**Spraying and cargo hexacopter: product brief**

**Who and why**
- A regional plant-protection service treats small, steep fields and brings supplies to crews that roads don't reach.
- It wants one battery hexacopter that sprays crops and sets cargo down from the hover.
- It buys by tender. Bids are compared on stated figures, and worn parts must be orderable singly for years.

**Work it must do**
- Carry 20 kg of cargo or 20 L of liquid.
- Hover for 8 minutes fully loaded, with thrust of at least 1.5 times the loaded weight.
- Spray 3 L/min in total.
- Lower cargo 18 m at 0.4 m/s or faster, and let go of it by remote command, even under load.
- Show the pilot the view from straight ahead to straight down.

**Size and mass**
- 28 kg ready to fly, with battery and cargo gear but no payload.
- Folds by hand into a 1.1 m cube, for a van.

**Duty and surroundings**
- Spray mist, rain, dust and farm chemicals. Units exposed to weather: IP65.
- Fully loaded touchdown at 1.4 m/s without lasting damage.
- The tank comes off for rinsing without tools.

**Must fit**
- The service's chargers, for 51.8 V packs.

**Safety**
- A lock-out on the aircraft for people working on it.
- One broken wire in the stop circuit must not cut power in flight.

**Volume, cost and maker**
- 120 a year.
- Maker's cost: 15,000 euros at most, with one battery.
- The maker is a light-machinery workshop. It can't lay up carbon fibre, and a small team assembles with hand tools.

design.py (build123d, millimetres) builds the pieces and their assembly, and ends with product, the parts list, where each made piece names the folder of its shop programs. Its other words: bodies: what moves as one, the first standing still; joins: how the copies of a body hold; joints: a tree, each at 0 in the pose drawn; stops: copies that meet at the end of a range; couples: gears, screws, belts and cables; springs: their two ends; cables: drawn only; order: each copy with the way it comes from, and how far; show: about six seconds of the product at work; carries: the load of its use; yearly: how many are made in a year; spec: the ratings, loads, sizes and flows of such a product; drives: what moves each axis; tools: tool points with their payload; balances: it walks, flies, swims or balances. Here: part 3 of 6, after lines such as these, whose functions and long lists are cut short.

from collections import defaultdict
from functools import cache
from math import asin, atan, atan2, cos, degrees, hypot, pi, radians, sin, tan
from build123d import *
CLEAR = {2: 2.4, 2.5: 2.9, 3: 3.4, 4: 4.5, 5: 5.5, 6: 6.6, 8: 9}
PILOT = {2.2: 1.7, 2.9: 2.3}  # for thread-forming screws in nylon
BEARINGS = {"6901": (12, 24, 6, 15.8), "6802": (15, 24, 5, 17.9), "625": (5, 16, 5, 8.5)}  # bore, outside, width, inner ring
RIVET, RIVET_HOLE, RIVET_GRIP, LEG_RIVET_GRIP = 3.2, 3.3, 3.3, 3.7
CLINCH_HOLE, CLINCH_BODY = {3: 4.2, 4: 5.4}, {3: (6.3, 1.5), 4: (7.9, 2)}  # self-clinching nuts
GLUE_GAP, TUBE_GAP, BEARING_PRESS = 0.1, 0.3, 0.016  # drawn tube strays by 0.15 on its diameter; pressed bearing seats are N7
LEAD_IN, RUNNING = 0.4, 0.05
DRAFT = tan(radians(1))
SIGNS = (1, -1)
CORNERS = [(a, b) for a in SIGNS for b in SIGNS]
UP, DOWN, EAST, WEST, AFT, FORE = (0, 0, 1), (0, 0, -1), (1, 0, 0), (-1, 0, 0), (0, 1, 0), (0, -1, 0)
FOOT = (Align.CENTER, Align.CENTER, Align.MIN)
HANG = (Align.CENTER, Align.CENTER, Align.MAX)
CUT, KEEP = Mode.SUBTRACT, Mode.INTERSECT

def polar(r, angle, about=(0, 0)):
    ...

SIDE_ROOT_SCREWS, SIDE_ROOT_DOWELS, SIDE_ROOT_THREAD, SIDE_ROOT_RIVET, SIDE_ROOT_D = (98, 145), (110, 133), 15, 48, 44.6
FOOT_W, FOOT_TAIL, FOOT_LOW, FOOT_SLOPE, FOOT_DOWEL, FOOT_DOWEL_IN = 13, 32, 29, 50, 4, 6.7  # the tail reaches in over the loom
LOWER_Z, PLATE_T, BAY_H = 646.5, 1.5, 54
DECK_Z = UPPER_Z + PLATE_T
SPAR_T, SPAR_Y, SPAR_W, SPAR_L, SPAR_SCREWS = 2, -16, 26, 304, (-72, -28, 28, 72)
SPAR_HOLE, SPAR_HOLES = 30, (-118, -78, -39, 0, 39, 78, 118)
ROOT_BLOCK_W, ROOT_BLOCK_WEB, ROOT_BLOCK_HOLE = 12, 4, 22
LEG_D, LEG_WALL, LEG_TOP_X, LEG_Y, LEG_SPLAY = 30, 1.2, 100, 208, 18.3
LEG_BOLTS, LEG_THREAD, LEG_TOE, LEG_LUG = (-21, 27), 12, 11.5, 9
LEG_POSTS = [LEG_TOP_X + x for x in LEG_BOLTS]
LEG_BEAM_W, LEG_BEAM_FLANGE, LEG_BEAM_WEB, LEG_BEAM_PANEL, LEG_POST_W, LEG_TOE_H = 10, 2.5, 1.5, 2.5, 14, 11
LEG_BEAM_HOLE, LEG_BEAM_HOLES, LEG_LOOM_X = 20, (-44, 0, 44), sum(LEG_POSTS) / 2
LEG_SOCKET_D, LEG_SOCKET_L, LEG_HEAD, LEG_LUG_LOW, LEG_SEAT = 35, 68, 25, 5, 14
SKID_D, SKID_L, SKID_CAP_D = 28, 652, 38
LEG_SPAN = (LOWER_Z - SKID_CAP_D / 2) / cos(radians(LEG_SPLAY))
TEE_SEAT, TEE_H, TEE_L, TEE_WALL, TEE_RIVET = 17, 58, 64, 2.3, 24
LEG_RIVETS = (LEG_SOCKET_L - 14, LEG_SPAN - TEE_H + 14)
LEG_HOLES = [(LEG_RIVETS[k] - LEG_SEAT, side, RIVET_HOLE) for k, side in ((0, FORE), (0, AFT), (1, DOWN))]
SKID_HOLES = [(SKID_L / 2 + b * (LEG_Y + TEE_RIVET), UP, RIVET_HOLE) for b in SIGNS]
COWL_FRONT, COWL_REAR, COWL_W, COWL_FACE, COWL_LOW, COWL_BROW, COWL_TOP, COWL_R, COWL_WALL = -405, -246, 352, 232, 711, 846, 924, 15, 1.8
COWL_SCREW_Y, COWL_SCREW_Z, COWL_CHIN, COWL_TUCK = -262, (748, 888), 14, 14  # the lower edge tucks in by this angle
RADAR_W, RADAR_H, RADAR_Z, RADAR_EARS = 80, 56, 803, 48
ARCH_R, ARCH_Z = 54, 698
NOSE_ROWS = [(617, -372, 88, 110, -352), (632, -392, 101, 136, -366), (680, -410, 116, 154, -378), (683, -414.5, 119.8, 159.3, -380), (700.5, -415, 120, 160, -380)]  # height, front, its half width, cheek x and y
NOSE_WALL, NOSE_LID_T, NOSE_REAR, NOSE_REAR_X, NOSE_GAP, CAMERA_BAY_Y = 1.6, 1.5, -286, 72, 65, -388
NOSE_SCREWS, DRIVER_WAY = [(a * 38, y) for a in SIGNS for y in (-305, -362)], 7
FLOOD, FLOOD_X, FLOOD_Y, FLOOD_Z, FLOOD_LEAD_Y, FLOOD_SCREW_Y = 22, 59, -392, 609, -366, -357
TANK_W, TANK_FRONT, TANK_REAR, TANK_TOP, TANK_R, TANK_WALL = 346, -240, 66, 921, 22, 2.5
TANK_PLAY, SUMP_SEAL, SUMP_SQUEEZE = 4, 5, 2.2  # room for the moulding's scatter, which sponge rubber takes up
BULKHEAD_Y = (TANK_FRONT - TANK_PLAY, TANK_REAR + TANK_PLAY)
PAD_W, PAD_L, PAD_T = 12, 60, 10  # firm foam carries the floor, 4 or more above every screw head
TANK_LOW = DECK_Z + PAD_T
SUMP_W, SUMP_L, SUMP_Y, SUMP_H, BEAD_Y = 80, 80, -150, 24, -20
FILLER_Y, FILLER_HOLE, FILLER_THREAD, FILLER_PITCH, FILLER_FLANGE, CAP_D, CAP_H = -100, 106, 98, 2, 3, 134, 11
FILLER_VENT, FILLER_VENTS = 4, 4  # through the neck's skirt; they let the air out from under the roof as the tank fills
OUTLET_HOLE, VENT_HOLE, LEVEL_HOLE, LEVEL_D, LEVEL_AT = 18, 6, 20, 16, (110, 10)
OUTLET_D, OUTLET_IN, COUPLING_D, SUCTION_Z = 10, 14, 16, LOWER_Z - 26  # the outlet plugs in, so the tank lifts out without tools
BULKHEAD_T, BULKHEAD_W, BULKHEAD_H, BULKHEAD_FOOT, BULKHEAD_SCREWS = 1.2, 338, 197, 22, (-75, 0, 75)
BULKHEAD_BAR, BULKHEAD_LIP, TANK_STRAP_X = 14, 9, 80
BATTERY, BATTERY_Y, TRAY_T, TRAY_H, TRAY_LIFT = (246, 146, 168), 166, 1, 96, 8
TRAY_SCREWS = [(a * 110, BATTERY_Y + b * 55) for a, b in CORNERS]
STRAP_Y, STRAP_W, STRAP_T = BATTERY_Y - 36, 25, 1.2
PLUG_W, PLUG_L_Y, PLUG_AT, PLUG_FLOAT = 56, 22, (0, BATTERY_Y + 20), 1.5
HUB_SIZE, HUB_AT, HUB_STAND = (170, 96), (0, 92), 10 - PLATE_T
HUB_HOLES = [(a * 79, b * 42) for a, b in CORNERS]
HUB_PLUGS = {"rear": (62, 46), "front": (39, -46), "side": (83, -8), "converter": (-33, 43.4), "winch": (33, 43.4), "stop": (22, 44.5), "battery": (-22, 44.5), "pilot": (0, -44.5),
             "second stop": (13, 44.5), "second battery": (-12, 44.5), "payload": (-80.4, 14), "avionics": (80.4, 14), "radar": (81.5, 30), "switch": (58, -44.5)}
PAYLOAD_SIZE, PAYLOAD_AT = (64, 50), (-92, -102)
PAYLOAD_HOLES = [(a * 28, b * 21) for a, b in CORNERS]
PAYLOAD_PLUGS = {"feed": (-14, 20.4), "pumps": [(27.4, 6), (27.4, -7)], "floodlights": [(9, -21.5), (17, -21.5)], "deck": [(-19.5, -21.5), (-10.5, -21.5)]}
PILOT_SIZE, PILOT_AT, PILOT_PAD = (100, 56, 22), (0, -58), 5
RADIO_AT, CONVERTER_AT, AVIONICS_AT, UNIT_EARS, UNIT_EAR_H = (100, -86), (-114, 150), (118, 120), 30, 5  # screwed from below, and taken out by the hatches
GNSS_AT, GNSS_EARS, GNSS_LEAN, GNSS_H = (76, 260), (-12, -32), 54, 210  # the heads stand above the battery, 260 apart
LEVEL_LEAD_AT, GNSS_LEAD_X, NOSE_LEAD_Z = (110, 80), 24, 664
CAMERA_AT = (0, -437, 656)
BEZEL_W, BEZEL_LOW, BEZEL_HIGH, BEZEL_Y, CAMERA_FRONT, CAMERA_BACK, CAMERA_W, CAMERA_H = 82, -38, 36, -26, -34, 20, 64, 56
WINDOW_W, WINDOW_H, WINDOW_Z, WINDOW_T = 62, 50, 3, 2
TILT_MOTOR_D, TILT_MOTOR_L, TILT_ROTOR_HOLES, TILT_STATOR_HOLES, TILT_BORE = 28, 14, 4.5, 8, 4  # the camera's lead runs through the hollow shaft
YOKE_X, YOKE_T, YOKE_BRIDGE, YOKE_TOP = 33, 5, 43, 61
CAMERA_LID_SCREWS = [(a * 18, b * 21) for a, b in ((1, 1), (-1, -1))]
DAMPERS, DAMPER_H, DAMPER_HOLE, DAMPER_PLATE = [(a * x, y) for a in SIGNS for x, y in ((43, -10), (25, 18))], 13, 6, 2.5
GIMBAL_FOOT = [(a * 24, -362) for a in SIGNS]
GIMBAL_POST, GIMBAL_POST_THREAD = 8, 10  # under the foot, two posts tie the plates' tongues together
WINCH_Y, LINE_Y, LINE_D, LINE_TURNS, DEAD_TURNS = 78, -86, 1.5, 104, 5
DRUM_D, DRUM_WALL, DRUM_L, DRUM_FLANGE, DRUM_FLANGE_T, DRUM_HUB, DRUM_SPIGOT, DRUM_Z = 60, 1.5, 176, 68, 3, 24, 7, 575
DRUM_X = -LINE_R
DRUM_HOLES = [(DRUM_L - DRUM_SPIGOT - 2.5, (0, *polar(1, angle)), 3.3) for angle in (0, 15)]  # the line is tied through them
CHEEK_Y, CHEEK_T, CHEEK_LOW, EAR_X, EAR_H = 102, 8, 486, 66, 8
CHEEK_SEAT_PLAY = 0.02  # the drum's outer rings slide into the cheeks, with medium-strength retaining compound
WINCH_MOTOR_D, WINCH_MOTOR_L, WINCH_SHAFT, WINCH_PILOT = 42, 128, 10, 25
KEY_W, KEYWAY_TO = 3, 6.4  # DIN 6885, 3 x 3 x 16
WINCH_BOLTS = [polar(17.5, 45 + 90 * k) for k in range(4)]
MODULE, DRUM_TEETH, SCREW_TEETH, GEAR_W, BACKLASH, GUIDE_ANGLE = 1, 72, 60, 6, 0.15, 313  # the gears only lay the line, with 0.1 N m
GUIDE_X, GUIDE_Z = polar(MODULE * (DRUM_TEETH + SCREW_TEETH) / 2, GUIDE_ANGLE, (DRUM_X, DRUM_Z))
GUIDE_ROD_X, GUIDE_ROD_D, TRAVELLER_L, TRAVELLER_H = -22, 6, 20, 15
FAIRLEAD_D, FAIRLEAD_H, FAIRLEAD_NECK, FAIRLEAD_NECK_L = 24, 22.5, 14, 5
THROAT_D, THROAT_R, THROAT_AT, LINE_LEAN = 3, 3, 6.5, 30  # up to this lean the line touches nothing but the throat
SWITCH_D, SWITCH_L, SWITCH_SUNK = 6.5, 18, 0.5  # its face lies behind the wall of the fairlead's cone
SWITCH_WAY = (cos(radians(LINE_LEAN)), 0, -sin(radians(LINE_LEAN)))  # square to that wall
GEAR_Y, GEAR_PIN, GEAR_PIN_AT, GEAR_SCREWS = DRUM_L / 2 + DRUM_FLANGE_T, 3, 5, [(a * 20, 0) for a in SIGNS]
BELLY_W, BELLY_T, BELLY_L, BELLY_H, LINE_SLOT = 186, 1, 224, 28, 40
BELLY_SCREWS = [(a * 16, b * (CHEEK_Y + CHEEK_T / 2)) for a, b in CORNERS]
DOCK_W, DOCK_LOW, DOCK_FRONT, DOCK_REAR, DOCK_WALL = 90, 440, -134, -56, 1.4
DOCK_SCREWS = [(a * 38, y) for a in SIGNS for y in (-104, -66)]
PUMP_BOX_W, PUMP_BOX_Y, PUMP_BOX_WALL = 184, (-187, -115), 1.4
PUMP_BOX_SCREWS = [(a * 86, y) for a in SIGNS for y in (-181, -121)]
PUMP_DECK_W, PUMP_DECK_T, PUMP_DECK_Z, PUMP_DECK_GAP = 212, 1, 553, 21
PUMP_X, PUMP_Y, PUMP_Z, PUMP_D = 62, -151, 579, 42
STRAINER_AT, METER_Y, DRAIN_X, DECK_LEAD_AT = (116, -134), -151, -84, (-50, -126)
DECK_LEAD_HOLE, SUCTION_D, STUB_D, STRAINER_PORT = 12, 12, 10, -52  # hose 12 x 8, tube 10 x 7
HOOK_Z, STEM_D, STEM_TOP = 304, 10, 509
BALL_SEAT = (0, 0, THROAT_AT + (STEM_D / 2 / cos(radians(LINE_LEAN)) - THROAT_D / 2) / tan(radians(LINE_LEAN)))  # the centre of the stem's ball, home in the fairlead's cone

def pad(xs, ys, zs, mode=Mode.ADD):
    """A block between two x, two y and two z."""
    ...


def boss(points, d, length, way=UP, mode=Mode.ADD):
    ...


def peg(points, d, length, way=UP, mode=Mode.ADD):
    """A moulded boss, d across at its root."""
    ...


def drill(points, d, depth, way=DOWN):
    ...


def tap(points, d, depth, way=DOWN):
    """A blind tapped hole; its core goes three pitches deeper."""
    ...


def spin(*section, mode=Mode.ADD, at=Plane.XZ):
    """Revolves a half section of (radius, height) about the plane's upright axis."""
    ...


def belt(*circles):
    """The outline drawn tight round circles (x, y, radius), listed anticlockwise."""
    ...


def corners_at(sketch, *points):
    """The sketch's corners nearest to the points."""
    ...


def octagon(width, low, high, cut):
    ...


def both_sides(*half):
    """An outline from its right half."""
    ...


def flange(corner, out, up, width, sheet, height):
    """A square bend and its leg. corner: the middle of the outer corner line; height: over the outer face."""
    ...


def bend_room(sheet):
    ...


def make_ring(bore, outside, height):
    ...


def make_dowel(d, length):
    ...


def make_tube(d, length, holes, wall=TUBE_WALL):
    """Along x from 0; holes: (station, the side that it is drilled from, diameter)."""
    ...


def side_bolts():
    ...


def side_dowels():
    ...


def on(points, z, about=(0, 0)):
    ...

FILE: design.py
def make_cross_spar():
    """Channel between the plates, which carries the side arms' moment across. Its lower face is z = 0."""
    with BuildPart() as spar:
        pad((-SPAR_L / 2, SPAR_L / 2), (SPAR_Y, SPAR_Y + SPAR_T), (bend_room(SPAR_T), BAY_H - bend_room(SPAR_T)))
        for z, out in ((0, DOWN), (BAY_H, UP)):
            flange((0, SPAR_Y, z), out, AFT, SPAR_L, SPAR_T, SPAR_W)
        drill([(x, SPAR_Y, BAY_H / 2) for x in SPAR_HOLES], SPAR_HOLE, SPAR_T, AFT)
        drill(on(side_bolts(), 0), CLEAR[6], BAY_H, UP)
        drill(on(side_dowels(), 0), FOOT_DOWEL + 0.1, SPAR_T, UP)
        drill([(x, 0, BAY_H) for x in SPAR_SCREWS], CLINCH_HOLE[4], SPAR_T)
    return spar.part


def make_root_block():
    """Two posts and a web in the spar's end, over a side arm's root, so that both plates take the arm's moment."""
    (inner, outer), half, height = SIDE_ROOT_SCREWS, ROOT_BLOCK_W / 2, BAY_H - 2 * SPAR_T
    with BuildPart() as block:
        pad((inner - half, outer + half), (-half, half), (0, height))
        pad((inner + half, outer - half), (ROOT_BLOCK_WEB - half, half), (0, height), CUT)
        drill([(x, 0, height) for x in SIDE_ROOT_SCREWS], CLEAR[6], height)
        drill([(SPAR_HOLES[-1], -half, height / 2)], ROOT_BLOCK_HOLE, ROOT_BLOCK_WEB, AFT)
    return block.part


def make_leg_beam():
    """An I-beam right across the frame, in which the moments of two legs cancel. Each leg is screwed to an outer post, and to the two toes of an inner one."""
    (inner, outer), half, toe = LEG_POSTS, LEG_BEAM_W / 2, LEG_TOE + LEG_BEAM_W / 2
    panels = [(0, 2 * (inner - half), LEG_BEAM_WEB)] + [(a * LEG_LOOM_X, outer - inner - 2 * half, LEG_BEAM_PANEL) for a in SIGNS]
    with BuildPart() as beam:
        pad((-outer - half, outer + half), (-half, half), (0, BAY_H))
        for b in SIGNS:
            for x, length, web in panels:
                with BuildSketch(Plane((x, b * web / 2, BAY_H / 2), x_dir=EAST, z_dir=(0, b, 0))):
                    RectangleRounded(length, BAY_H - 2 * LEG_BEAM_FLANGE, 5.2)
                extrude(amount=half, mode=CUT)
        for a in SIGNS:
            post = (a * inner - half, a * inner + half)
            pad(post, (-LEG_POST_W / 2, LEG_POST_W / 2), (0, BAY_H))
            pad(post, (-toe, toe), (0, LEG_TOE_H))
            drill([(a * inner, b * LEG_TOE, LEG_TOE_H) for b in SIGNS], 5, LEG_TOE_H)
            tap([(a * inner, 0, BAY_H)], 4, 9)
            drill([(a * inner, 0, 0)], 6, BAY_H - 16, UP)
            drill([(a * outer, 0, BAY_H)], CLEAR[5], BAY_H)
        drill([(x, -half, BAY_H / 2) for x in (*LEG_BEAM_HOLES, LEG_LOOM_X, -LEG_LOOM_X)], LEG_BEAM_HOLE, LEG_BEAM_W, AFT)
    return beam.part


# ---------------------------------------------------------------- landing gear

def leg_seat(x, y=0, z=0):
    """A place on a leg socket's seat, which lies level under the lower plate."""
    return (Rot(0, LEG_SPLAY, 0) * Pos(x, y, z)).position


def make_leg_socket():
    """The leg runs down -z; the seat leans by the splay. As the skids spread, its outer lug presses on the frame and its two inner lugs pull."""
    seat, (inner, outer) = Plane(Rot(0, LEG_SPLAY, 0)), LEG_BOLTS
    with BuildPart() as socket:
        with BuildSketch(Plane.XY.offset(-LEG_HEAD)):
            add(belt((0, 0, LEG_SOCKET_D / 2), (outer - 1.5, 0, 6)))
        extrude(amount=LEG_HEAD + 15)
        with BuildSketch(Plane.XY.offset(-LEG_LUG_LOW)):
            add(belt((0, 0, LEG_SOCKET_D / 2), (inner - 2.5, LEG_TOE, 7), (inner - 2.5, -LEG_TOE, 7)))
        extrude(amount=LEG_LUG_LOW + 15)
        boss([(0, 0, -LEG_HEAD)], LEG_SOCKET_D, LEG_SOCKET_L - LEG_HEAD, DOWN)
        split(bisect_by=seat, keep=Keep.BOTTOM)
        drill([(0, 0, -LEG_SEAT)], LEG_D + TUBE_GAP, LEG_SOCKET_L)
        drill([(0, 0, 20)], LEG_D - 4, LEG_SOCKET_L)
        tap([leg_seat(outer)], 5, LEG_THREAD, -seat.z_dir)
        drill([leg_seat(inner, b * LEG_TOE) for b in SIGNS], CLEAR[5], LEG_LUG, -seat.z_dir)
        drill([leg_seat(inner, b * LEG_TOE, -LEG_LUG) for b in SIGNS], 10, LEG_HEAD, -seat.z_dir)
        drill([(0, -LEG_D, -LEG_RIVETS[0])], RIVET_HOLE, 2 * LEG_D, AFT)
    return socket.part


def make_leg():
    return make_tube(LEG_D, LEG_SPAN - LEG_SEAT - TEE_SEAT, LEG_HOLES, LEG_WALL)


def make_skid():
    return make_tube(SKID_D, SKID_L, SKID_HOLES)

def make_skid_tee():
    """About the skid's axis, which is y; the leg stands up z."""
    with BuildPart() as tee:
        boss([(0, -TEE_L / 2, 0)], SKID_D + 2 * TEE_WALL, TEE_L, AFT)
        spin((0, 0), (SKID_D / 2, 0), (LEG_D / 2 + TEE_WALL, TEE_SEAT + 3), (LEG_D / 2 + TEE_WALL, TEE_H - 1.5), (LEG_D / 2 + 1.2, TEE_H), (0, TEE_H))
        drill([(0, -TEE_L / 2, 0)], SKID_D + 0.25, TEE_L, AFT)
        drill([(0, 0, TEE_SEAT)], LEG_D + 0.25, TEE_H, UP)
        drill([(0, 0, 0)], LEG_D - 8, TEE_H, UP)
        drill([(0, 0, LEG_SPAN - LEG_RIVETS[1])], RIVET_HOLE, LEG_D, WEST)
        drill([(0, b * TEE_RIVET, 0) for b in SIGNS], RIVET_HOLE, SKID_D, UP)
    return tee.part


def make_skid_cap():
    r, bore = SKID_CAP_D / 2, 0.97 * SKID_D / 2
    with BuildPart() as cap:
        spin((0, 0), (bore, 0), (bore, -26), (r - 2, -26), (r, -22), (r, 2), (r - 3, 6), (r - 7, 6), (r - 8, 3), (0, 3))
    return cap.part


# ---------------------------------------------------------------- cowl and nose

def cowl_core():
    """The facets, one edge radius inside the skin. All of them draw off the mould to the front."""
    r, back, low = COWL_R, COWL_REAR + 40, COWL_LOW - 20
    front, x, top = COWL_FRONT + r, COWL_W / 2 - r, COWL_TOP - r
    with BuildPart(mode=Mode.PRIVATE) as core:
        with BuildSketch(Plane.YZ) as side:
            with BuildLine():
                Polyline((COWL_REAR - 6, top), (back, top + 1), (back, low), (front, low), (front, COWL_BROW - 4))
                RadiusArc((front, COWL_BROW - 4), (COWL_REAR - 6, top), 240)
            make_face()
            fillet(corners_at(side, (front, COWL_BROW)), 32)
        extrude(amount=COWL_W, both=True)
        for z in (low, COWL_LOW + COWL_CHIN, COWL_TOP):
            tuck = max(COWL_LOW + COWL_CHIN - z, 0) * tan(radians(COWL_TUCK))
            with BuildSketch(Plane.XY.offset(z)):
                Polygon(*both_sides((COWL_FACE / 2 - 4, front + tuck), (x - 34 * DRAFT, COWL_REAR - 34 + tuck), (x + 40 * DRAFT, back + tuck)), align=None)
        loft(ruled=True, mode=KEEP)
        for y in (back, front):
            grow = (y - COWL_REAR + 34) * DRAFT
            with BuildSketch(Plane.XZ.offset(-y)):
                Polygon(*both_sides((x - 8 + grow, low - 1), (x + 0.5 + grow, COWL_LOW + 30), (x + 0.5 + grow, top - 9 + grow), (x - 60, top + 3 + grow)), align=None)
        loft(ruled=True, mode=KEEP)
    return core.part


def cowl_form(inset):
    return offset(cowl_core(), COWL_R - inset, kind=Kind.ARC, mode=Mode.PRIVATE)


def cowl_moulding():
    x, inside, skin = BULKHEAD_W / 2, COWL_FRONT + COWL_WALL, cowl_form(0)
    with BuildPart(mode=Mode.PRIVATE) as ribs:  # they bear on the bulkhead's flanges, beside each screw
        for (a, b), z in ((corner, z) for corner in CORNERS for z in COWL_SCREW_Z):
            for y in (COWL_REAR, COWL_REAR - 60):
                more = (COWL_REAR - y) * DRAFT / 1.8
                with BuildSketch(Plane.XZ.offset(-y)):
                    with Locations((a * (x + 5.3), z + b * 3.6)):
                        Rectangle(10 + 2 * more, 1 + 2 * more)
            loft(ruled=True)
        add(cowl_form(COWL_WALL / 2), mode=KEEP)
    with BuildPart() as cowl:
        add(skin)
        add(cowl_form(COWL_WALL), mode=CUT)
        add(ribs.part)
        pad((-200, 200), (COWL_REAR, 0), (600, 1000), CUT)
        pad((-200, 200), (-500, 0), (600, COWL_LOW), CUT)
        peg([(a * RADAR_EARS, inside - 0.5, RADAR_Z) for a in SIGNS], 6.4, 9.5, AFT)
        drill([(a * RADAR_EARS, inside + 9, RADAR_Z) for a in SIGNS], PILOT[2.9], 9, FORE)
        with BuildSketch(Plane.XZ.offset(-COWL_FRONT - 5)):
            with Locations((0, RADAR_Z)):
                RectangleRounded(RADAR_W + 0.6, RADAR_H + 0.6, 2.3)
            with Locations((0, ARCH_Z)):
                Circle(ARCH_R)
        extrude(amount=10, mode=CUT)
    return cowl.part


def make_cowl():
    with BuildPart() as cowl:
        add(cowl_moulding())
        drill([(-COWL_W, COWL_SCREW_Y, z) for z in COWL_SCREW_Z], CLEAR[4], 2 * COWL_W, EAST)
    return cowl.part


def make_front_radar():
    """Its face lies on z = 0."""
    with BuildPart() as radar:
        with BuildSketch():
            RectangleRounded(RADAR_W, RADAR_H, 2)
        extrude(amount=-20)
        pad((-RADAR_EARS - 5, RADAR_EARS + 5), (-6, 6), (-COWL_WALL - 9, -COWL_WALL - 11))
        drill([(a * RADAR_EARS, 0, 0) for a in SIGNS], CLEAR[3], 20)
    return radar.part


def nose_plan(row, inset):
    _, front, half, x, y = row
    rear = NOSE_REAR - DRAFT * (NOSE_ROWS[-1][0] - row[0]) - inset
    return both_sides((half - inset / 3, front + 1.3 * inset), (x - 2 * inset, y), (NOSE_REAR_X - inset / 2, rear))


def nose_form(inset):
    """An open tub that draws off the mould downward, with a bay for the camera."""
    floor, top = NOSE_ROWS[0][0], NOSE_ROWS[-1][0]
    with BuildPart(mode=Mode.PRIVATE) as form:
        for row in NOSE_ROWS:
            with BuildSketch(Plane.XY.offset(row[0] + (inset if row[0] == floor else inset / 2))):
                Polygon(*nose_plan(row, inset), align=None)
        loft(ruled=True)
        for z in (floor - 1, top + 2):
            more = DRAFT * (top - z) + inset
            with BuildSketch(Plane.XY.offset(z)):
                Polygon(*both_sides((ARCH_R + more, -450), (ARCH_R + more, CAMERA_BAY_Y + more)), align=None)
        loft(ruled=True, mode=CUT)
    return form.part


def nose_wells():
    """The screw bosses are cored from below."""
    with BuildPart(mode=Mode.PRIVATE) as wells:
        peg(on(NOSE_SCREWS, NOSE_ROWS[0][0]), 5, LOWER_Z - NOSE_ROWS[0][0] - 11.5)
    return wells.part


def nose_moulding():
    floor, top = NOSE_ROWS[0][0], NOSE_ROWS[-1][0]
    with BuildPart() as nose:
        add(nose_form(0))
        add(nose_form(NOSE_WALL), mode=CUT)
        for z in (LOWER_Z - 0.5, top + 1):  # the frame's tongue reaches in here
            with BuildSketch(Plane.XY.offset(z)):
                with Locations((0, NOSE_REAR)):
                    Rectangle(2 * (NOSE_GAP + DRAFT * (z - top)), 20)
        loft(ruled=True, mode=CUT)
        peg(on(NOSE_SCREWS, floor + 0.5), 7.6, LOWER_Z - floor - 0.5)
        add(nose_wells(), mode=CUT)
        drill(on(NOSE_SCREWS, LOWER_Z), PILOT[2.9], 10)
        drill([(a * FLOOD_X, y, floor) for a in SIGNS for y in (FLOOD_LEAD_Y, FLOOD_SCREW_Y)], CLEAR[3], 3, UP)
    return nose.part


def make_nose():
    with BuildPart() as nose:
        add(nose_moulding())
        drill([(0, CAMERA_BAY_Y - 1, NOSE_LEAD_Z)], 12, 6, AFT)
    return nose.part


def make_nose_lid():
    """For the right cheek; turned over, for the left."""
    with BuildPart() as lid:
        with BuildSketch():
            Polygon(*nose_plan(NOSE_ROWS[-1], 0), align=None)
            Polygon((-200, -450), (ARCH_R, -450), (ARCH_R, CAMERA_BAY_Y), (NOSE_GAP, CAMERA_BAY_Y + 10), (NOSE_GAP, 0), (-200, 0), align=None, mode=CUT)
        extrude(amount=NOSE_LID_T / 2, both=True)
    return lid.part


def make_lamp_bar():
    """Two housings for the floodlights under the nose, and the bar between them."""
    floor, half = NOSE_ROWS[0][0], FLOOD / 2 + 0.15
    with BuildPart() as bar:
        for a in SIGNS:
            pad((a * (FLOOD_X - 14), a * (FLOOD_X + 14)), (FLOOD_Y, FLOOD_LEAD_Y + 4), (FLOOD_Z - 14, FLOOD_Z + 18))
            boss([(a * FLOOD_X, FLOOD_SCREW_Y, floor)], 12, 11, DOWN)
        pad((-FLOOD_X, FLOOD_X), (FLOOD_Y + 2, FLOOD_Y + 8), (FLOOD_Z - 14, FLOOD_Z - 4))
        boss([(a * x, FLOOD_Y + 5, FLOOD_Z - 14) for a in SIGNS for x in (24, 49)], 5, 3, DOWN)  # studs
        for a in SIGNS:  # a cheek beside each housing, and a round head next to it
            pad((a * 22, a * (FLOOD_X - 14)), (FLOOD_Y + 2, FLOOD_Y + 5), (FLOOD_Z - 4, FLOOD_Z + 11))
            pad((a * 30, a * (FLOOD_X - 14)), (FLOOD_Y + 0.5, FLOOD_Y + 2), (FLOOD_Z - 11, FLOOD_Z + 11))
            boss([(a * 26, FLOOD_Y + 2, FLOOD_Z + 2)], 5.5, 2, FORE)
        add(Pos(0, -0.3, 0) * nose_form(0), mode=CUT)
        for a in SIGNS:
            pad((a * FLOOD_X - half, a * FLOOD_X + half), (FLOOD_Y, FLOOD_Y + 12), (FLOOD_Z - half, FLOOD_Z + half), CUT)
            pad((a * FLOOD_X - 9, a * FLOOD_X + 9), (FLOOD_Y + 12, FLOOD_LEAD_Y + 2.5), (FLOOD_Z - 11, floor), CUT)
            drill([(a * FLOOD_X, FLOOD_SCREW_Y, floor)], PILOT[2.9], 9.5)
    return bar.part


def make_floodlight():
    with BuildPart() as lamp:
        Box(FLOOD, FLOOD, 12, align=FOOT)
        with Locations((0, 0, 12)), GridLocations(9, 9, 2, 2):
            Cone(2, 4, 3, align=HANG, mode=CUT)
    return lamp.part


# ---------------------------------------------------------------- tank and battery

def tank_body(inset):
    with BuildPart(mode=Mode.PRIVATE) as body:
        pad((inset - TANK_W / 2, TANK_W / 2 - inset), (TANK_FRONT + inset, TANK_REAR - inset), (TANK_LOW + inset, TANK_TOP - inset))
        fillet(body.edges(), TANK_R - inset)
        with BuildPart(mode=Mode.PRIVATE) as bead:  # stiffens the flat faces
            half = 11 + inset / 2.5
            pad((-TANK_W, TANK_W), (BEAD_Y - half, BEAD_Y + half), (TANK_LOW - 10, TANK_TOP + 10))
            for y, deep in ((-half, inset - 1), (6 - half, inset + 5), (half - 6, inset + 5), (half, inset - 1)):
                with BuildSketch(Plane.XZ.offset(-BEAD_Y - y)):
                    with Locations((0, (TANK_LOW + TANK_TOP) / 2)):
                        RectangleRounded(TANK_W - 2 * deep, TANK_TOP - TANK_LOW - 2 * deep, TANK_R - deep)
            loft(ruled=True, mode=CUT)
        add(bead.part, mode=CUT)
        with BuildSketch(Plane.XY.offset(TANK_LOW + 10)):  # the sump stands in the upper plate, and locates the tank
            with Locations((0, SUMP_Y)):
                RectangleRounded(SUMP_W - 2 * inset, SUMP_L - 2 * inset, 22 - inset)
        extrude(amount=inset - SUMP_H - 10)
        fillet(body.faces().sort_by(Axis.Z)[0].edges(), 9 - inset)
        fillet(next(f for f in body.faces().filter_by(Plane.XY) if f.inner_wires()).inner_wires()[0].edges(), 6 + inset)
    return body.part


def make_tank():
    with BuildPart() as tank:
        add(tank_body(0))
        add(tank_body(TANK_WALL), mode=CUT)
        drill([(0, FILLER_Y, TANK_TOP)], FILLER_HOLE, 10)
        drill([(*LEVEL_AT, TANK_TOP)], LEVEL_HOLE, 10)
        drill([(0, SUMP_Y, TANK_LOW - SUMP_H)], OUTLET_HOLE, 10, UP)
    return tank.part


def make_tank_pad(height):
    with BuildPart() as strip:
        Box(PAD_L, PAD_W, height, align=FOOT)
    return strip.part


def make_tank_buffer():
    """On a bulkhead's middle post, as the tank squeezes it."""
    with BuildPart() as strip:
        Box(16, 100, TANK_PLAY, align=FOOT)
    return strip.part


def filler_vents():
    """Where each vent starts on the skirt, and its way in."""
    angles = [360 * k / FILLER_VENTS for k in range(FILLER_VENTS)]
    return [((*polar(FILLER_HOLE / 2, angle), -TANK_WALL - FILLER_VENT / 2), (*polar(-1, angle), 0)) for angle in angles]


def make_filler_neck():
    r, thread = FILLER_HOLE / 2 - 0.3, FILLER_THREAD / 2
    with BuildPart() as neck:
        spin((thread, FILLER_FLANGE), (r + 9, FILLER_FLANGE), (r + 9, 0), (r, 0), (r, -22), (thread - 6, -22), (thread - 6, -19), (thread - 1.1, -19), (thread - 1.1, -12), (thread, -12))
        for at, way in filler_vents():
            drill([at], FILLER_VENT, FILLER_HOLE - FILLER_THREAD, way)
    return neck.part


def make_filler_cap():
    r, thread = CAP_D / 2, FILLER_THREAD / 2
    with BuildPart() as cap:
        spin((VENT_HOLE / 2, CAP_H), (r - 14, CAP_H), (r - 4, CAP_H - 4), (r, 4), (r - 1, 2.3), (thread + 2.5, 2.3), (thread + 2.5, 0), (thread - 1.5, 0), (thread - 1.5, -3), (thread, -3), (thread, -12),
             (thread - 1.5, -13.5), (thread - 4.5, -13.5), (thread - 4.5, CAP_H - 3), (VENT_HOLE / 2, CAP_H - 3))
        drill([(*polar(r + 4.5, 30 * k), CAP_H) for k in range(12)], 16, CAP_H)
    return cap.part


def make_vent_valve():
    """A duckbill in the cap: air goes in, and no liquid slops out."""
    r, low = VENT_HOLE / 2, CAP_H - 3
    with BuildPart() as valve:
        spin((1.8, CAP_H + 1), (r + 1.5, CAP_H + 1), (r + 1.5, CAP_H), (r, CAP_H), (r, low), (r + 0.5, low), (r - 0.5, low - 2), (0.6, low - 8), (0, low - 8), (0, low - 7), (1.8, low - 1))
    return valve.part


def make_strainer_basket():
    r = FILLER_THREAD / 2
    with BuildPart() as basket:
        spin((0, -60), (r - 14, -60), (r - 7, 0), (r - 2, 0), (r - 2, 1.5), (r - 8, 1.5), (r - 14.8, -59), (0, -59))
        with Locations((0, 0, -59.5)), PolarLocations(20, 6):
            Cylinder(8, 2, mode=CUT)  # the mesh is not drawn
    return basket.part


def make_tank_outlet():
    """Its spigot reaches down through the bay into the coupling."""
    r, spigot, end = OUTLET_HOLE / 2 - 0.3, OUTLET_D / 2, LOWER_Z - OUTLET_IN - TANK_LOW + SUMP_H
    with BuildPart() as outlet:
        spin((3, TANK_WALL), (r, TANK_WALL), (r, 0), (r + 5, 0), (r + 5, -3), (7, -3), (7, end + 28), (spigot, end + 26), (spigot, end + 2), (spigot - 1, end), (3, end))
    return outlet.part


def outlet_way():
    """From the tank's coupling to the strainer."""
    return (Vector(*STRAINER_AT) - Vector(0, SUMP_Y)).normalized()


def make_tank_coupling():
    """Its shoulder lies under the floor, at z = 0. Two O-rings below the floor seal on the outlet's spigot; they are not drawn."""
    r, low, way = COUPLING_D / 2, SUCTION_Z - LOWER_Z, outlet_way()
    with BuildPart() as coupling:
        spin((0, 6.5), (r, 6.5), (r, 0), (r + 4, 0), (r + 4, -3), (r + 1, -3), (r + 1, low - 9), (0, low - 9))
        port(Vector(0, 0, low) + way * 4, way, SUCTION_D, 18)
        spin((0, 6.5), (OUTLET_D / 2 + 1.3, 6.5), (OUTLET_D / 2 + 0.1, 4), (OUTLET_D / 2 + 0.1, -OUTLET_IN - 4), (4, -OUTLET_IN - 5), (4, low - 4), (0, low - 4), mode=CUT)
        drill([(0, 0, low)], 7, 6, way)
    return coupling.part


def make_tank_strap():
    """Drawn tight over the tank between the bulkheads' top bars, so that it also stays them against it."""
    t, top, eye = STRAP_T, DECK_Z + BULKHEAD_H, TANK_PLAY + BULKHEAD_LIP - STRAP_T
    with BuildPart() as strap:
        with BuildSketch(Plane.YZ):
            for more, mode in ((t, Mode.ADD), (0, CUT)):
                with Locations(((TANK_FRONT + TANK_REAR) / 2, TANK_TOP + more)):
                    RectangleRounded(TANK_REAR - TANK_FRONT + 2 * more, 2 * (TANK_TOP - DECK_Z), TANK_R + more, align=(Align.CENTER, Align.MAX), mode=mode)
            with Locations((0, top - BULKHEAD_BAR)):
                Rectangle(1000, 1000, align=(Align.CENTER, Align.MAX), mode=CUT)
            for y, out in ((TANK_FRONT, -1), (TANK_REAR, 1)):
                for more, mode in ((t, Mode.ADD), (0, CUT)):
                    with Locations((y + out * (t + eye / 2), top - BULKHEAD_BAR / 2)):
                        Rectangle(eye + 2 * more, BULKHEAD_BAR + 2 * more, mode=mode)
        extrude(amount=STRAP_W / 2, both=True)
    return strap.part


def make_level_sensor():
    r = LEVEL_D / 2
    with BuildPart() as sensor:
        spin((0, 4), (r + 4, 4), (r + 5, 0), (r, 0), (r, -8), (3, -9), (3, -160), (r - 1, -160), (r - 1, -185), (3, -185), (3, -198), (0, -198))
    return sensor.part


def make_bulkhead():
    """The tank lies at +y. The foot stands on z = 0, and the tank's straps go round the top bar."""
    t, x = BULKHEAD_T, BULKHEAD_W / 2
    room, low, eye = bend_room(t), COWL_SCREW_Z[0] - DECK_Z - 12, BULKHEAD_H - BULKHEAD_BAR - 10
    high = BULKHEAD_H - room
    with BuildPart() as bulkhead:
        with BuildSketch(Plane.XZ):
            Polygon(*both_sides((90, room), (90, 10), (x - 12, low - 6), (x - 12, low), (x - room, low), (x - room, high)), align=None)
            for a in SIGNS:
                add(belt(*[(a * 19, 36, 10), (a * 84, 36, 10), (a * 145, 54, 10), (a * 145, eye, 10), (a * 19, eye, 10)][::a]), mode=CUT)
        extrude(amount=t)
        flange((0, 0, 0), DOWN, FORE, 180, t, BULKHEAD_FOOT)
        flange((0, 0, BULKHEAD_H), UP, FORE, 2 * (x - room - 3), t, BULKHEAD_LIP)
        for a in SIGNS:
            flange((a * x, 0, (low + high) / 2), (a, 0, 0), FORE, high - low, t, 26)
            drill([(a * x, COWL_SCREW_Y - BULKHEAD_Y[0], z - DECK_Z) for z in COWL_SCREW_Z], CLINCH_HOLE[4], t, (-a, 0, 0))
        drill([(s, 7 - BULKHEAD_FOOT, t) for s in BULKHEAD_SCREWS], CLEAR[4], t)
    return bulkhead.part


def make_battery_tray():
    t, x, y = TRAY_T, BATTERY[0] / 2 + 0.3 + TRAY_T, BATTERY[1] / 2 + 0.3 + TRAY_T
    room = bend_room(t)
    with BuildPart() as tray:
        pad((room - x, x - room), (room - y, y - room), (0, t))
        for a in SIGNS:
            flange((a * x, 0, 0), (a, 0, 0), UP, 2 * y - 2 * room, t, TRAY_H)
            flange((0, a * y, 0), (0, a, 0), UP, 2 * x - 2 * room - 10, t, 24)
        with BuildSketch(Plane.YZ):
            with Locations((0, TRAY_H - 16)):
                Rectangle(42, 12)  # the pack's latches snap in here
            with Locations((0, 38)):
                RectangleRounded(42, 40, 12)
                with GridLocations(96, 0, 2, 1):
                    RectangleRounded(30, 52, 12)
        extrude(amount=x + 1, both=True, mode=CUT)
        with BuildSketch():
            RectangleRounded(160, 2 * y - 28, 12)
        extrude(amount=t, mode=CUT)
        drill(on(TRAY_SCREWS, t, (0, -BATTERY_Y)), CLEAR[4], t)
    return tray.part


def make_battery():
    w, l, h = BATTERY
    with BuildPart() as pack:
        Box(w, l, h, align=FOOT)
        chamfer(pack.edges(), 5)
        with BuildSketch(Plane.XZ):
            with Locations((0, h)):
                RectangleRounded(150, 64, 14)
                RectangleRounded(124, 42, 6, mode=CUT)
        extrude(amount=11, both=True)
        with BuildSketch(Plane.XZ):
            for a in SIGNS:
                z = TRAY_H - 10 - TRAY_T
                Polygon((a * w / 2, z), (a * (w / 2 + 2.5), z), (a * (w / 2 + 2.5), z - 2), (a * w / 2, z - 10), align=None)
        extrude(amount=20, both=True)
        with Locations((0, l / 2, 80)), GridLocations(24, 0, 8, 1):
            Box(10, 4, 110, mode=CUT)
        drill(on(TRAY_SCREWS, 0, (0, -BATTERY_Y)), 12, 4, UP)
        y = PLUG_AT[1] - BATTERY_Y
        pad((-PLUG_W / 2 - 14, PLUG_W / 2 + 14), (y - PLUG_L_Y / 2 - 1, y + PLUG_L_Y / 2 + 1), (0, 4), CUT)
        pad((-PLUG_W / 2 - 0.2, PLUG_W / 2 + 0.2), (y - PLUG_L_Y / 2 - 0.2, y + PLUG_L_Y / 2 + 0.2), (0, 18), CUT)
    return pack.part


def make_battery_strap():
    """Drawn tight round pack and tray: it holds the pack down, and the tray's walls on the latches."""
    x, top = BATTERY[0] / 2, TRAY_T + BATTERY[2]
    with BuildPart() as strap:
        with BuildSketch(Plane.XZ):
            inside = Polygon(*both_sides((x + 0.3 + TRAY_T, 0), (x + 0.3 + TRAY_T, TRAY_H), (x, top - 5), (x - 5, top)), align=None)
            offset(amount=STRAP_T)
            add(inside, mode=CUT)
        extrude(amount=STRAP_W / 2, both=True)
    return strap.part


def make_battery_plug():
    """Its ears bear on the underside of the upper plate, at z = 0. The contact block floats between them, and stops short of the roof of the pack's pocket."""
    with BuildPart() as plug:
        with BuildSketch(Plane.XY.offset(-14)):
            RectangleRounded(PLUG_W, PLUG_L_Y, 2)
        extrude(amount=34.5 + TRAY_LIFT - PLUG_FLOAT)
        pad((-PLUG_W / 2 - 13, PLUG_W / 2 + 13), (-6, 6), (-7, 0))
        drill([(a * (PLUG_W / 2 + 8), 0, 0) for a in SIGNS], 3, 7)
    return plug.part


# ---------------------------------------------------------------- electronics

def make_board(size, holes, pegs):
    """pegs: of the Micro-Fit sockets."""
    with BuildPart() as board:
        with BuildSketch():
            RectangleRounded(*size, 3)
            with Locations(*holes):
                Circle(1.6, mode=CUT)
            with Locations(*pegs):
                Circle(1.5, mode=CUT)
        extrude(amount=1.6)
    return board.part


def make_hub_board():
    return make_board(HUB_SIZE, HUB_HOLES, [HUB_PLUGS[name] for name in ("converter", "winch", "payload", "avionics")])


def make_payload_board():
    return make_board(PAYLOAD_SIZE, PAYLOAD_HOLES, [PAYLOAD_PLUGS["feed"], *PAYLOAD_PLUGS["pumps"]])


def make_flight_controller():
    w, l, h = PILOT_SIZE
    with BuildPart() as unit:
        Box(w, l, h, align=FOOT)
        fillet(unit.edges().filter_by(Axis.Z), 5)
        with Locations((0, 0, h)), GridLocations(0, 6, 1, 8):
            Box(w - 20, 3.5, 8, mode=CUT)
        for a in SIGNS:
            boss([(a * w / 2, y, h / 2) for y in (-15, 0, 15)], 10, 6, (a, 0, 0))
    return unit.part


def make_damping_pad():
    with BuildPart() as foam:
        with BuildSketch():
            RectangleRounded(PILOT_SIZE[0] - 6, PILOT_SIZE[1] - 6, 5)
            RectangleRounded(PILOT_SIZE[0] - 30, PILOT_SIZE[1] - 30, 5, mode=CUT)
        extrude(amount=PILOT_PAD)
    return foam.part


def make_cased_unit(length, height):
    """A finned case with two tapped ears."""
    with BuildPart() as unit:
        Box(2 * UNIT_EARS - 12, length, height, align=FOOT)
        with Locations((0, 0, height)), GridLocations(6, 0, 7, 1):
            Box(3, length, 6, mode=CUT)
        pad((-UNIT_EARS - 4, UNIT_EARS + 4), (-5, 5), (0, UNIT_EAR_H))
        drill([(a * UNIT_EARS, 0, UNIT_EAR_H) for a in SIGNS], 3, UNIT_EAR_H)
    return unit.part


def make_gnss_antenna():
    """A flat head on a mast that leans to +x; its bracket stands on z = 0."""
    with BuildPart() as antenna:
        extrude(belt((0, 0, 7), (GNSS_EARS[1], 0, 7)), 2)
        boss([(0, 0, 2)], 12, 20)
        for x, z in ((0, 22), (GNSS_LEAN, GNSS_H - 18)):
            with BuildSketch(Plane((x, 0, z))):
                Circle(4.5)
        loft()
        spin((0, -18), (8, -18), (18, -13), (18, -4), (13, 0), (0, 0), at=Plane((GNSS_LEAN, 0, GNSS_H), x_dir=EAST, z_dir=FORE))
        drill([(x, 0, 2) for x in GNSS_EARS], CLEAR[4], 2)
    return antenna.part


def make_stop_button():
    with BuildPart() as button:
        spin((0, 14), (9, 14), (12, 11), (12, 8), (6, 7), (6, 3), (10, 3), (10, 0), (8, 0), (8, -22), (0, -22))
    return button.part


def make_panel_nut(d):
    with BuildPart() as nut:
        with BuildSketch():
            RegularPolygon(d / 2 + 1.5, 6, major_radius=False)
            Circle(d / 2, mode=CUT)
        extrude(amount=3)
    return nut.part


# ---------------------------------------------------------------- camera

def make_camera_housing():
    x = CAMERA_W / 2
    _, seat, width, _ = BEARINGS["625"]
    with BuildPart() as housing:
        with BuildSketch(Plane.XZ.offset(-BEZEL_Y)) as bezel:
            Polygon(*octagon(BEZEL_W, BEZEL_LOW, BEZEL_HIGH, 17), align=None)
            fillet(bezel.vertices(), 12)
        extrude(amount=BEZEL_Y - CAMERA_FRONT)
        chamfer(housing.faces().sort_by(Axis.Y)[0].edges(), 3)
        for inset, mode in ((0, Mode.ADD), (2, CUT)):
            with BuildSketch(Plane.XZ.offset(-BEZEL_Y)):
                Polygon(*octagon(CAMERA_W - 2 * inset, inset - CAMERA_H / 2, CAMERA_H / 2 - inset, 10 - inset / 2), align=None)
            extrude(amount=BEZEL_Y - CAMERA_BACK, mode=mode)
        with BuildSketch(Plane.XZ.offset(-CAMERA_FRONT)):
            with Locations((0, WINDOW_Z)):
                RectangleRounded(WINDOW_W + 0.4, WINDOW_H + 0.4, 9.2)
        extrude(amount=-WINDOW_T, mode=CUT)
        drill([(0, CAMERA_FRONT, 0)], 34, 10, AFT)
        floor = YOKE_X - TILT_MOTOR_L
        boss([(floor - 2, 0, 0)], TILT_MOTOR_D + 5, x - floor + 2, EAST)
        drill([(floor, 0, 0)], TILT_MOTOR_D + 1.5, x, EAST)
        drill([(floor, 0, a * TILT_ROTOR_HOLES) for a in SIGNS], CLEAR[2], 3, WEST)
        drill([(floor, 0, 0)], TILT_BORE, 3, WEST)
        boss([(-x, 0, 0)], seat + 5, width + 1.5, EAST)
        drill([(-x, 0, 0)], seat + 2 * GLUE_GAP, width, EAST)  # no fit: the ring is bonded in line with the motor
        drill([(-x, 0, 0)], seat - 2.5, 10, EAST)
        for sx, sz in CAMERA_LID_SCREWS:
            pad((sx - 3, sx + 3), (CAMERA_BACK - 9, CAMERA_BACK), (sz * 0.85, sz * 1.28))
        drill([(sx, CAMERA_BACK, sz) for sx, sz in CAMERA_LID_SCREWS], PILOT[2.2], 7, FORE)
    return housing.part


def make_camera_lid():
    with BuildPart() as lid:
        with BuildSketch(Plane.XZ.offset(-CAMERA_BACK)):
            Polygon(*octagon(CAMERA_W, -CAMERA_H / 2, CAMERA_H / 2, 10), align=None)
        extrude(amount=-2)
        drill([(x, CAMERA_BACK, z) for x, z in CAMERA_LID_SCREWS + [(-8, 0), (8, 0)]], CLEAR[2], 2, AFT)
    return lid.part


def make_camera_window():
    with BuildPart() as window:
        with BuildSketch():
            RectangleRounded(WINDOW_W, WINDOW_H, 9)
        extrude(amount=WINDOW_T)
    return window.part


def make_camera_module():
    with BuildPart() as camera:
        Box(24, 24, 26, align=FOOT)
        spin((0, 26), (8, 26), (8, 40), (11, 42), (11, 49), (8, 49), (7, 47), (0, 48))
        drill([(a * 8, 0, 0) for a in SIGNS], 2, 6, UP)
    return camera.part


def make_tilt_stator():
    with BuildPart() as stator:
        spin((2.85, 0), (TILT_MOTOR_D / 2, 0), (TILT_MOTOR_D / 2, 4), (11, 4), (11, 8.5), (2.85, 8.5))
        drill([(a * TILT_STATOR_HOLES, 0, 0) for a in SIGNS], 2, 5, UP)
    return stator.part


def make_tilt_rotor():
    with BuildPart() as rotor:
        spin((TILT_BORE / 2, 1), (2.8, 1), (2.8, 8.6), (11.4, 8.6), (11.4, 4.4), (TILT_MOTOR_D / 2, 4.4), (TILT_MOTOR_D / 2, TILT_MOTOR_L), (TILT_BORE / 2, TILT_MOTOR_L))
        drill([(a * TILT_ROTOR_HOLES, 0, TILT_MOTOR_L) for a in SIGNS], 2, 5)
    return rotor.part


def damper_plate(z):
    with BuildSketch(Plane.XY.offset(z), mode=Mode.PRIVATE) as plate:
        add(belt(*[(x, y, 7) for x, y in (DAMPERS[0], DAMPERS[1], DAMPERS[3], DAMPERS[2])]))
        with Locations(*DAMPERS):
            Circle(DAMPER_HOLE / 2, mode=CUT)
    return plate.sketch


def make_camera_yoke():
    x = YOKE_X + YOKE_T
    with BuildPart() as yoke:
        with BuildSketch(Plane.XZ):
            Polygon(*both_sides((0.1, YOKE_BRIDGE), (YOKE_X - 7, YOKE_BRIDGE), (YOKE_X, YOKE_BRIDGE - 9), (YOKE_X, 0), (x, 0), (x, YOKE_BRIDGE - 6), (x - 9, YOKE_BRIDGE + 4),
                                (18, YOKE_BRIDGE + 6), (18, YOKE_TOP - 7), (28, YOKE_TOP - 1)), align=None)
        extrude(amount=8, both=True)
        for a in SIGNS:
            boss([(a * YOKE_X, 0, 0)], 26, YOKE_T, (a, 0, 0))
        extrude(damper_plate(YOKE_TOP), -DAMPER_PLATE)
        drill([(YOKE_X, 0, a * TILT_STATOR_HOLES) for a in SIGNS], CLEAR[2], YOKE_T, EAST)
        drill([(-YOKE_X, 0, 0)], 5 + 2 * GLUE_GAP, YOKE_T, WEST)
        drill([(YOKE_X, y, 0) for y in (0, TILT_STATOR_HOLES)], TILT_BORE + 1, YOKE_T, EAST)  # for the camera's lead and the motor's
    return yoke.part


def make_gimbal_arm():
    """About the camera's axis. It reaches out through the cowl's arch from the upper plate."""
    z, foot, y = YOKE_TOP + DAMPER_H, DECK_Z - CAMERA_AT[2], GIMBAL_FOOT[0][1] - CAMERA_AT[1]
    with BuildPart() as arm:
        extrude(damper_plate(z), DAMPER_PLATE)
        with BuildSketch(Plane.YZ):
            Polygon((-14, z + 1), (30, z + 1), (y - 14, foot), (y + 10, foot), (y + 10, foot + 8), (44, z + 14), (8, z + 14), align=None)
        extrude(amount=17, both=True)
        with BuildSketch(Plane.YZ):
            Polygon((-14, z + DAMPER_PLATE), (31, z + DAMPER_PLATE), (y - 13, foot + 3), (y + 10, foot + 3), (y + 10, z + 20), (-14, z + 20), align=None)
        extrude(amount=14, both=True, mode=CUT)
        pad((-31, 31), (y - 10, y + 10), (foot, foot + 3))
        drill([(x, y, foot + 3) for x, _ in GIMBAL_FOOT], CLEAR[4], 3)
    return arm.part


def make_gimbal_post():
    with BuildPart() as post:
        Cylinder(GIMBAL_POST / 2, BAY_H, align=FOOT)
        tap([(0, 0, 0)], 4, GIMBAL_POST_THREAD, UP)
        tap([(0, 0, BAY_H)], 4, GIMBAL_POST_THREAD)
    return post.part


def make_damper():
    r, t = DAMPER_HOLE / 2, DAMPER_PLATE
    with BuildPart() as damper:
        spin((1.5, -t - 2), (r + 0.6, -t - 1.5), (r + 0.8, -t), (r, -t), (r, 0), (r + 1.5, 0), (6, 4), (6, DAMPER_H - 4), (r + 1.5, DAMPER_H), (r, DAMPER_H),
             (r, DAMPER_H + t), (r + 0.8, DAMPER_H + t), (r + 0.6, DAMPER_H + t + 1.5), (1.5, DAMPER_H + t + 2))
    return damper.part


# ---------------------------------------------------------------- winch

def make_winch_cheek(motor):
    """In the product's x and z, from y = 0, its inner face, outward. The rear one carries the motor."""
    out = AFT if motor else FORE
    face = Plane.XZ.offset(-CHEEK_T if motor else 0)
    _, seat, width, _ = BEARINGS["6802"]
    left, right, tip, ear = DRUM_X - 25, DRUM_X + 27, EAR_X + 6, LOWER_Z - EAR_H
    with BuildPart() as cheek:
        with BuildSketch(face) as outline:
            Polygon((-23, CHEEK_LOW), (23, CHEEK_LOW), (23, GUIDE_Z + 8), (right, DRUM_Z - 14), (right, ear), (tip, ear), (tip, LOWER_Z), (-tip, LOWER_Z), (-tip, ear), (left, ear),
                    (left, DRUM_Z - 12), (GUIDE_ROD_X - 8, GUIDE_Z - 6), align=None)
            fillet([v for v in outline.vertices() if CHEEK_LOW < v.Y < ear - 1 or abs(v.X - right) < 1], 12)
            fillet(corners_at(outline, (left, ear)), 5.5)
            with Locations(((left + right) / 2, ear - 20)):
                RectangleRounded(right - left - 14, 42, 12, mode=CUT)
            with Locations((0, CHEEK_LOW)):
                RectangleRounded(20, 60, 8, mode=CUT)
            add(belt((-31, 547, 5.5), (-4, 536, 5.5), (-10, 548, 5.5)), mode=CUT)
        extrude(amount=CHEEK_T)
        drill([(DRUM_X, 0, DRUM_Z)], seat + CHEEK_SEAT_PLAY, width, out)
        drill([(DRUM_X, 0, DRUM_Z)], seat - 3, CHEEK_T, out)
        drill([(GUIDE_X, 0, GUIDE_Z)], 8, CHEEK_T, out)
        drill([(GUIDE_ROD_X, 0, GUIDE_Z)], GUIDE_ROD_D + (0.03 if motor else -0.02), CHEEK_T, out)
        middle = out[1] * CHEEK_T / 2
        drill([(a * EAR_X, middle, LOWER_Z) for a in SIGNS], CLEAR[4], EAR_H)
        tap([(x, middle, CHEEK_LOW) for x, y in BELLY_SCREWS if y > 0], 4, 9, UP)
        if motor:
            drill([(DRUM_X, CHEEK_T, DRUM_Z)], WINCH_PILOT + 0.1, 2, FORE)
            drill([(DRUM_X + x, 0, DRUM_Z + z) for x, z in WINCH_BOLTS], CLEAR[4], CHEEK_T, out)
    return cheek.part


def make_front_cheek():
    return make_winch_cheek(False)


def make_rear_cheek():
    return make_winch_cheek(True)

def make_drum_tube():
    return make_tube(DRUM_D, DRUM_L, DRUM_HOLES, DRUM_WALL)


def make_drum_end():
    """From the tube's end at z = 0 outward."""
    spigot, gap = DRUM_D / 2 - DRUM_WALL - TUBE_GAP / 2, CHEEK_Y - DRUM_L / 2
    bore, _, width, shoulder = BEARINGS["6802"]
    hole, journal = WINCH_SHAFT / 2 + 0.01, bore / 2 + 0.004  # H7, k5
    with BuildPart() as end:
        spin((hole, -1), (spigot - 2.2, -1), (spigot - 2.2, -DRUM_SPIGOT), (spigot - LEAD_IN, -DRUM_SPIGOT), (spigot, LEAD_IN - DRUM_SPIGOT), (spigot, 0), (DRUM_FLANGE / 2, 0),
             (DRUM_FLANGE / 2, DRUM_FLANGE_T), (DRUM_HUB / 2, DRUM_FLANGE_T), (DRUM_HUB / 2, gap - 1), (shoulder / 2 - 0.2, gap - 1), (shoulder / 2 - 0.2, gap), (journal, gap),
             (journal, gap + width - LEAD_IN), (journal - LEAD_IN, gap + width), (hole, gap + width))
        drill(on(GEAR_SCREWS, DRUM_FLANGE_T), 3, DRUM_FLANGE_T + 1)
        pad((0, KEYWAY_TO), (-KEY_W / 2, KEY_W / 2), (-1, gap + width), CUT)
    return end.part


def gear_teeth(teeth):
    """Involute spur gear, 20 degrees; a tooth is centred on +x."""
    pitch, involute = MODULE * teeth / 2, lambda a: tan(a) - a
    base = pitch * cos(radians(20))
    half = lambda r: degrees((pi * MODULE / 2 - BACKLASH) / (2 * pitch) + involute(radians(20)) - involute(atan((r * r - base * base) ** 0.5 / base)))
    radii = (pitch - 1.25 * MODULE, pitch, pitch + MODULE)
    edges = []
    for k in range(teeth):
        up, down = ([polar(r, 360 * k / teeth + s * half(r)) for r in radii] for s in (-1, 1))
        following = polar(radii[0], 360 * (k + 1) / teeth - half(radii[0]))
        edges += [Edge.make_three_point_arc(*up), Edge.make_line(up[2], down[2]), Edge.make_three_point_arc(*down[::-1]), Edge.make_line(down[0], following)]
    return Face(Wire(edges))


def make_drum_gear():
    with BuildPart() as gear:
        extrude(gear_teeth(DRUM_TEETH), GEAR_W)
        drill([(0, 0, GEAR_W)], DRUM_HUB + 0.1, GEAR_W)
        drill(on(GEAR_SCREWS, GEAR_W), CLEAR[3], GEAR_W)
    return gear.part


def make_screw_gear():
    with BuildPart() as gear:
        extrude(gear_teeth(SCREW_TEETH), GEAR_W)
        boss([(0, 0, 0)], 20, 10, DOWN)
        drill([(0, 0, GEAR_W)], 8.05, GEAR_W + 10)
        drill([(-10, 0, -GEAR_PIN_AT)], GEAR_PIN + 0.1, 20, EAST)
    return gear.part


def make_guide_screw():
    y = CHEEK_Y - 1.1
    with BuildPart() as screw:
        spin((0, -y - 9), (2.98, -y - 9), (2.98, -y), (4, -y), (4, y), (2.98, y), (2.98, y + 9), (0, y + 9))
        drill([(-4, 0, GEAR_Y - GEAR_PIN_AT)], GEAR_PIN - 0.02, 8, EAST)
    return screw.part


def make_traveller():
    """In the product's x, about the guide screw's height."""
    with BuildPart() as block:
        extrude(Plane.XZ * belt((GUIDE_X, 0, TRAVELLER_H / 2), (GUIDE_ROD_X, 0, TRAVELLER_H / 2)), TRAVELLER_L / 2, both=True)
        drill([(GUIDE_X, -TRAVELLER_L, 0)], 8, 2 * TRAVELLER_L, AFT)
        drill([(GUIDE_ROD_X, -TRAVELLER_L, 0)], GUIDE_ROD_D + 0.1, 2 * TRAVELLER_L, AFT)
        drill([(0, 0, TRAVELLER_H / 2)], 10, TRAVELLER_H)
    return block.part


def make_winch_motor():
    """Gearbox, motor, brake and encoder; the face lies on z = 0."""
    r = WINCH_MOTOR_D / 2
    with BuildPart() as motor:
        spin((WINCH_SHAFT / 2 + 0.05, -20), (WINCH_SHAFT / 2 + 0.05, 1.8), (WINCH_PILOT / 2, 1.8), (WINCH_PILOT / 2, 0), (r, 0), (r, -42), (r - 1, -42), (r - 1, -44), (r, -44), (r, -96),
             (r - 2, -96), (r - 2, -118), (r - 5, -118), (r - 5, -WINCH_MOTOR_L), (0, -WINCH_MOTOR_L), (0, -20))
        drill(on(WINCH_BOLTS, 0), 4, 8)
    return motor.part


def make_winch_shaft():
    with BuildPart() as shaft:
        boss([(0, 0, -19.9)], WINCH_SHAFT, 42)
        boss([(0, 0, 1.9)], WINCH_SHAFT + 3, CHEEK_T - BEARINGS["6802"][2] - 1.9)  # the shoulder meets the drum's journal
        with BuildSketch(Plane.YZ):
            with Locations((0, 13)):
                SlotOverall(16, KEY_W, rotation=90)
        extrude(amount=KEYWAY_TO - 0.2)
    return shaft.part


def make_wound_line():
    return make_ring(DRUM_D, DRUM_D + 2 * LINE_D, (LINE_TURNS + DEAD_TURNS) * LINE_D)


def make_belly_tray():
    x, y, t = BELLY_W / 2, BELLY_L / 2, BELLY_T
    room = bend_room(t)
    with BuildPart() as tray:
        pad((room - x, x - room), (room - y - 2, y), (0, t))
        for a in SIGNS:
            flange((a * x, (room - 2) / 2, 0), (a, 0, 0), UP, 2 * y - room + 2, t, BELLY_H)
        flange((0, -y - 2, 0), FORE, UP, 2 * x - 2 * room - 4, t, BELLY_H)
        with BuildSketch():
            with Locations((-65, 0), (65, 0)):
                RectangleRounded(40, 2 * y - 36, 12)
            with Locations((0, LINE_Y + LINE_TURNS * LINE_D / 2)):
                SlotCenterToCenter(LINE_TURNS * LINE_D, LINE_SLOT, rotation=90)
        extrude(amount=t, mode=CUT)
        drill(on(BELLY_SCREWS, t), CLEAR[4], t)
        drill(on(DOCK_SCREWS, t), CLEAR[3], t)
    return tray.part


def make_hook_dock():
    """A guard round the docked stem, open below and behind. Its walls stand clear of a line that leans 30 degrees."""
    x, top, t = DOCK_W / 2, CHEEK_LOW - BELLY_T, DOCK_WALL
    with BuildPart() as dock:
        pad((-x, x), (DOCK_FRONT, DOCK_REAR), (DOCK_LOW, top))
        fillet(dock.edges().filter_by(Axis.Z).group_by(Axis.Y)[0], 3)
        pad((t - x, x - t), (DOCK_FRONT + 2, DOCK_REAR), (DOCK_LOW, top - t), CUT)
        pad((8 - x, x - 8), (DOCK_FRONT + 8, DOCK_REAR), (DOCK_LOW, top), CUT)
        pad((3 - x, x - 3), (DOCK_FRONT, DOCK_FRONT + 2), (top, top + 8))
        for sx, sy in DOCK_SCREWS:
            pad((sx - 3.5 * sx / abs(sx), x * sx / abs(sx)), (sy - 3.5, sy + 3.5), (top - 12, top))
        drill(on(DOCK_SCREWS, top), PILOT[2.9], 11)
        with BuildSketch(Plane.XZ.offset(-DOCK_FRONT)):
            with Locations((0, DOCK_LOW + 13)):
                SlotOverall(16, 4)
        extrude(amount=-4, mode=CUT)
    return dock.part


def make_fairlead():
    """The line's last guide; it is screwed into the traveller from below, its mouth toward +z, and locked with its switch to one side.
    The line leaves over the polished, hard-anodised throat. Wound in at any lean, the stem's ball is led by the cone to the switch, which stops it short of its seat."""
    r, neck, throat, roof, flare = FAIRLEAD_D / 2, FAIRLEAD_NECK / 2, THROAT_D / 2, THROAT_D / 2 + THROAT_R, tan(radians(LINE_LEAN))
    mouth = throat + (FAIRLEAD_H - THROAT_AT) * flare
    with BuildPart() as eye:
        with BuildSketch(Plane.XZ):
            with BuildLine():
                Polyline((roof, THROAT_AT + THROAT_R), (roof, THROAT_AT + THROAT_R / flare), (mouth, FAIRLEAD_H), (r - LEAD_IN, FAIRLEAD_H), (r, FAIRLEAD_H - LEAD_IN),
                         (r, FAIRLEAD_NECK_L + (r - neck) / flare), (neck, FAIRLEAD_NECK_L), (neck, 0),
                         (4, 0), (4, -2), (5, -2), (5, 0.9 - TRAVELLER_H), (4.1, -TRAVELLER_H), (3, -TRAVELLER_H), (throat, (3 - throat) / tan(radians(30)) - TRAVELLER_H), (throat, THROAT_AT))
                RadiusArc((throat, THROAT_AT), (roof, THROAT_AT + THROAT_R), THROAT_R)
            make_face()
        revolve(axis=Axis.Z)
        drill([BALL_SEAT], SWITCH_D + 2 * GLUE_GAP, r, SWITCH_WAY)
    return eye.part


def switch_axis(behind):
    """A point in the fairlead, so far behind the top switch's face."""
    return tuple(Vector(BALL_SEAT) + Vector(SWITCH_WAY) * (STEM_D / 2 + SWITCH_SUNK + behind))


def make_top_switch():
    return make_dowel(SWITCH_D, SWITCH_L)


# ---------------------------------------------------------------- pumps

def make_pump_box():
    x, (front, rear), w, low = PUMP_BOX_W / 2, PUMP_BOX_Y, PUMP_BOX_WALL, PUMP_DECK_Z + PUMP_DECK_T
    with BuildPart() as box:
        with BuildSketch(Plane.XY.offset(low)):
            with Locations((0, (front + rear) / 2)):
                RectangleRounded(2 * x, rear - front, 6)
                RectangleRounded(2 * (x - w), rear - front - 2 * w, 6 - w, mode=CUT)
        extrude(amount=LOWER_Z - low)
        for z, way in ((low, UP), (LOWER_Z, DOWN)):
            boss(on(PUMP_BOX_SCREWS, z), 10, 14, way)
            drill(on(PUMP_BOX_SCREWS, z), PILOT[2.9], 14, way)
        with BuildSketch(Plane.YZ):
            with Locations((PUMP_Y, low)):
                SlotOverall(2 * (PUMP_Z - low) + 16, 16, rotation=90)
        extrude(amount=x, both=True, mode=CUT)
        drill([(0, STRAINER_AT[1], SUCTION_Z)], 26, x, EAST)
    return box.part


def pump_deck(holes):
    front, rear = PUMP_BOX_Y
    with BuildSketch(mode=Mode.PRIVATE) as deck:
        with Locations((0, (front + rear) / 2 - 1)):
            RectangleRounded(PUMP_DECK_W, rear - front + 2, 5)
        with Locations(*PUMP_BOX_SCREWS, *holes):
            Circle(CLEAR[3] / 2, mode=CUT)
        with Locations(*((a * PUMP_X, PUMP_Y) for a in SIGNS)):
            Circle(9, mode=CUT)
        with Locations(DECK_LEAD_AT):
            Circle(DECK_LEAD_HOLE / 2, mode=CUT)
    return deck.sketch
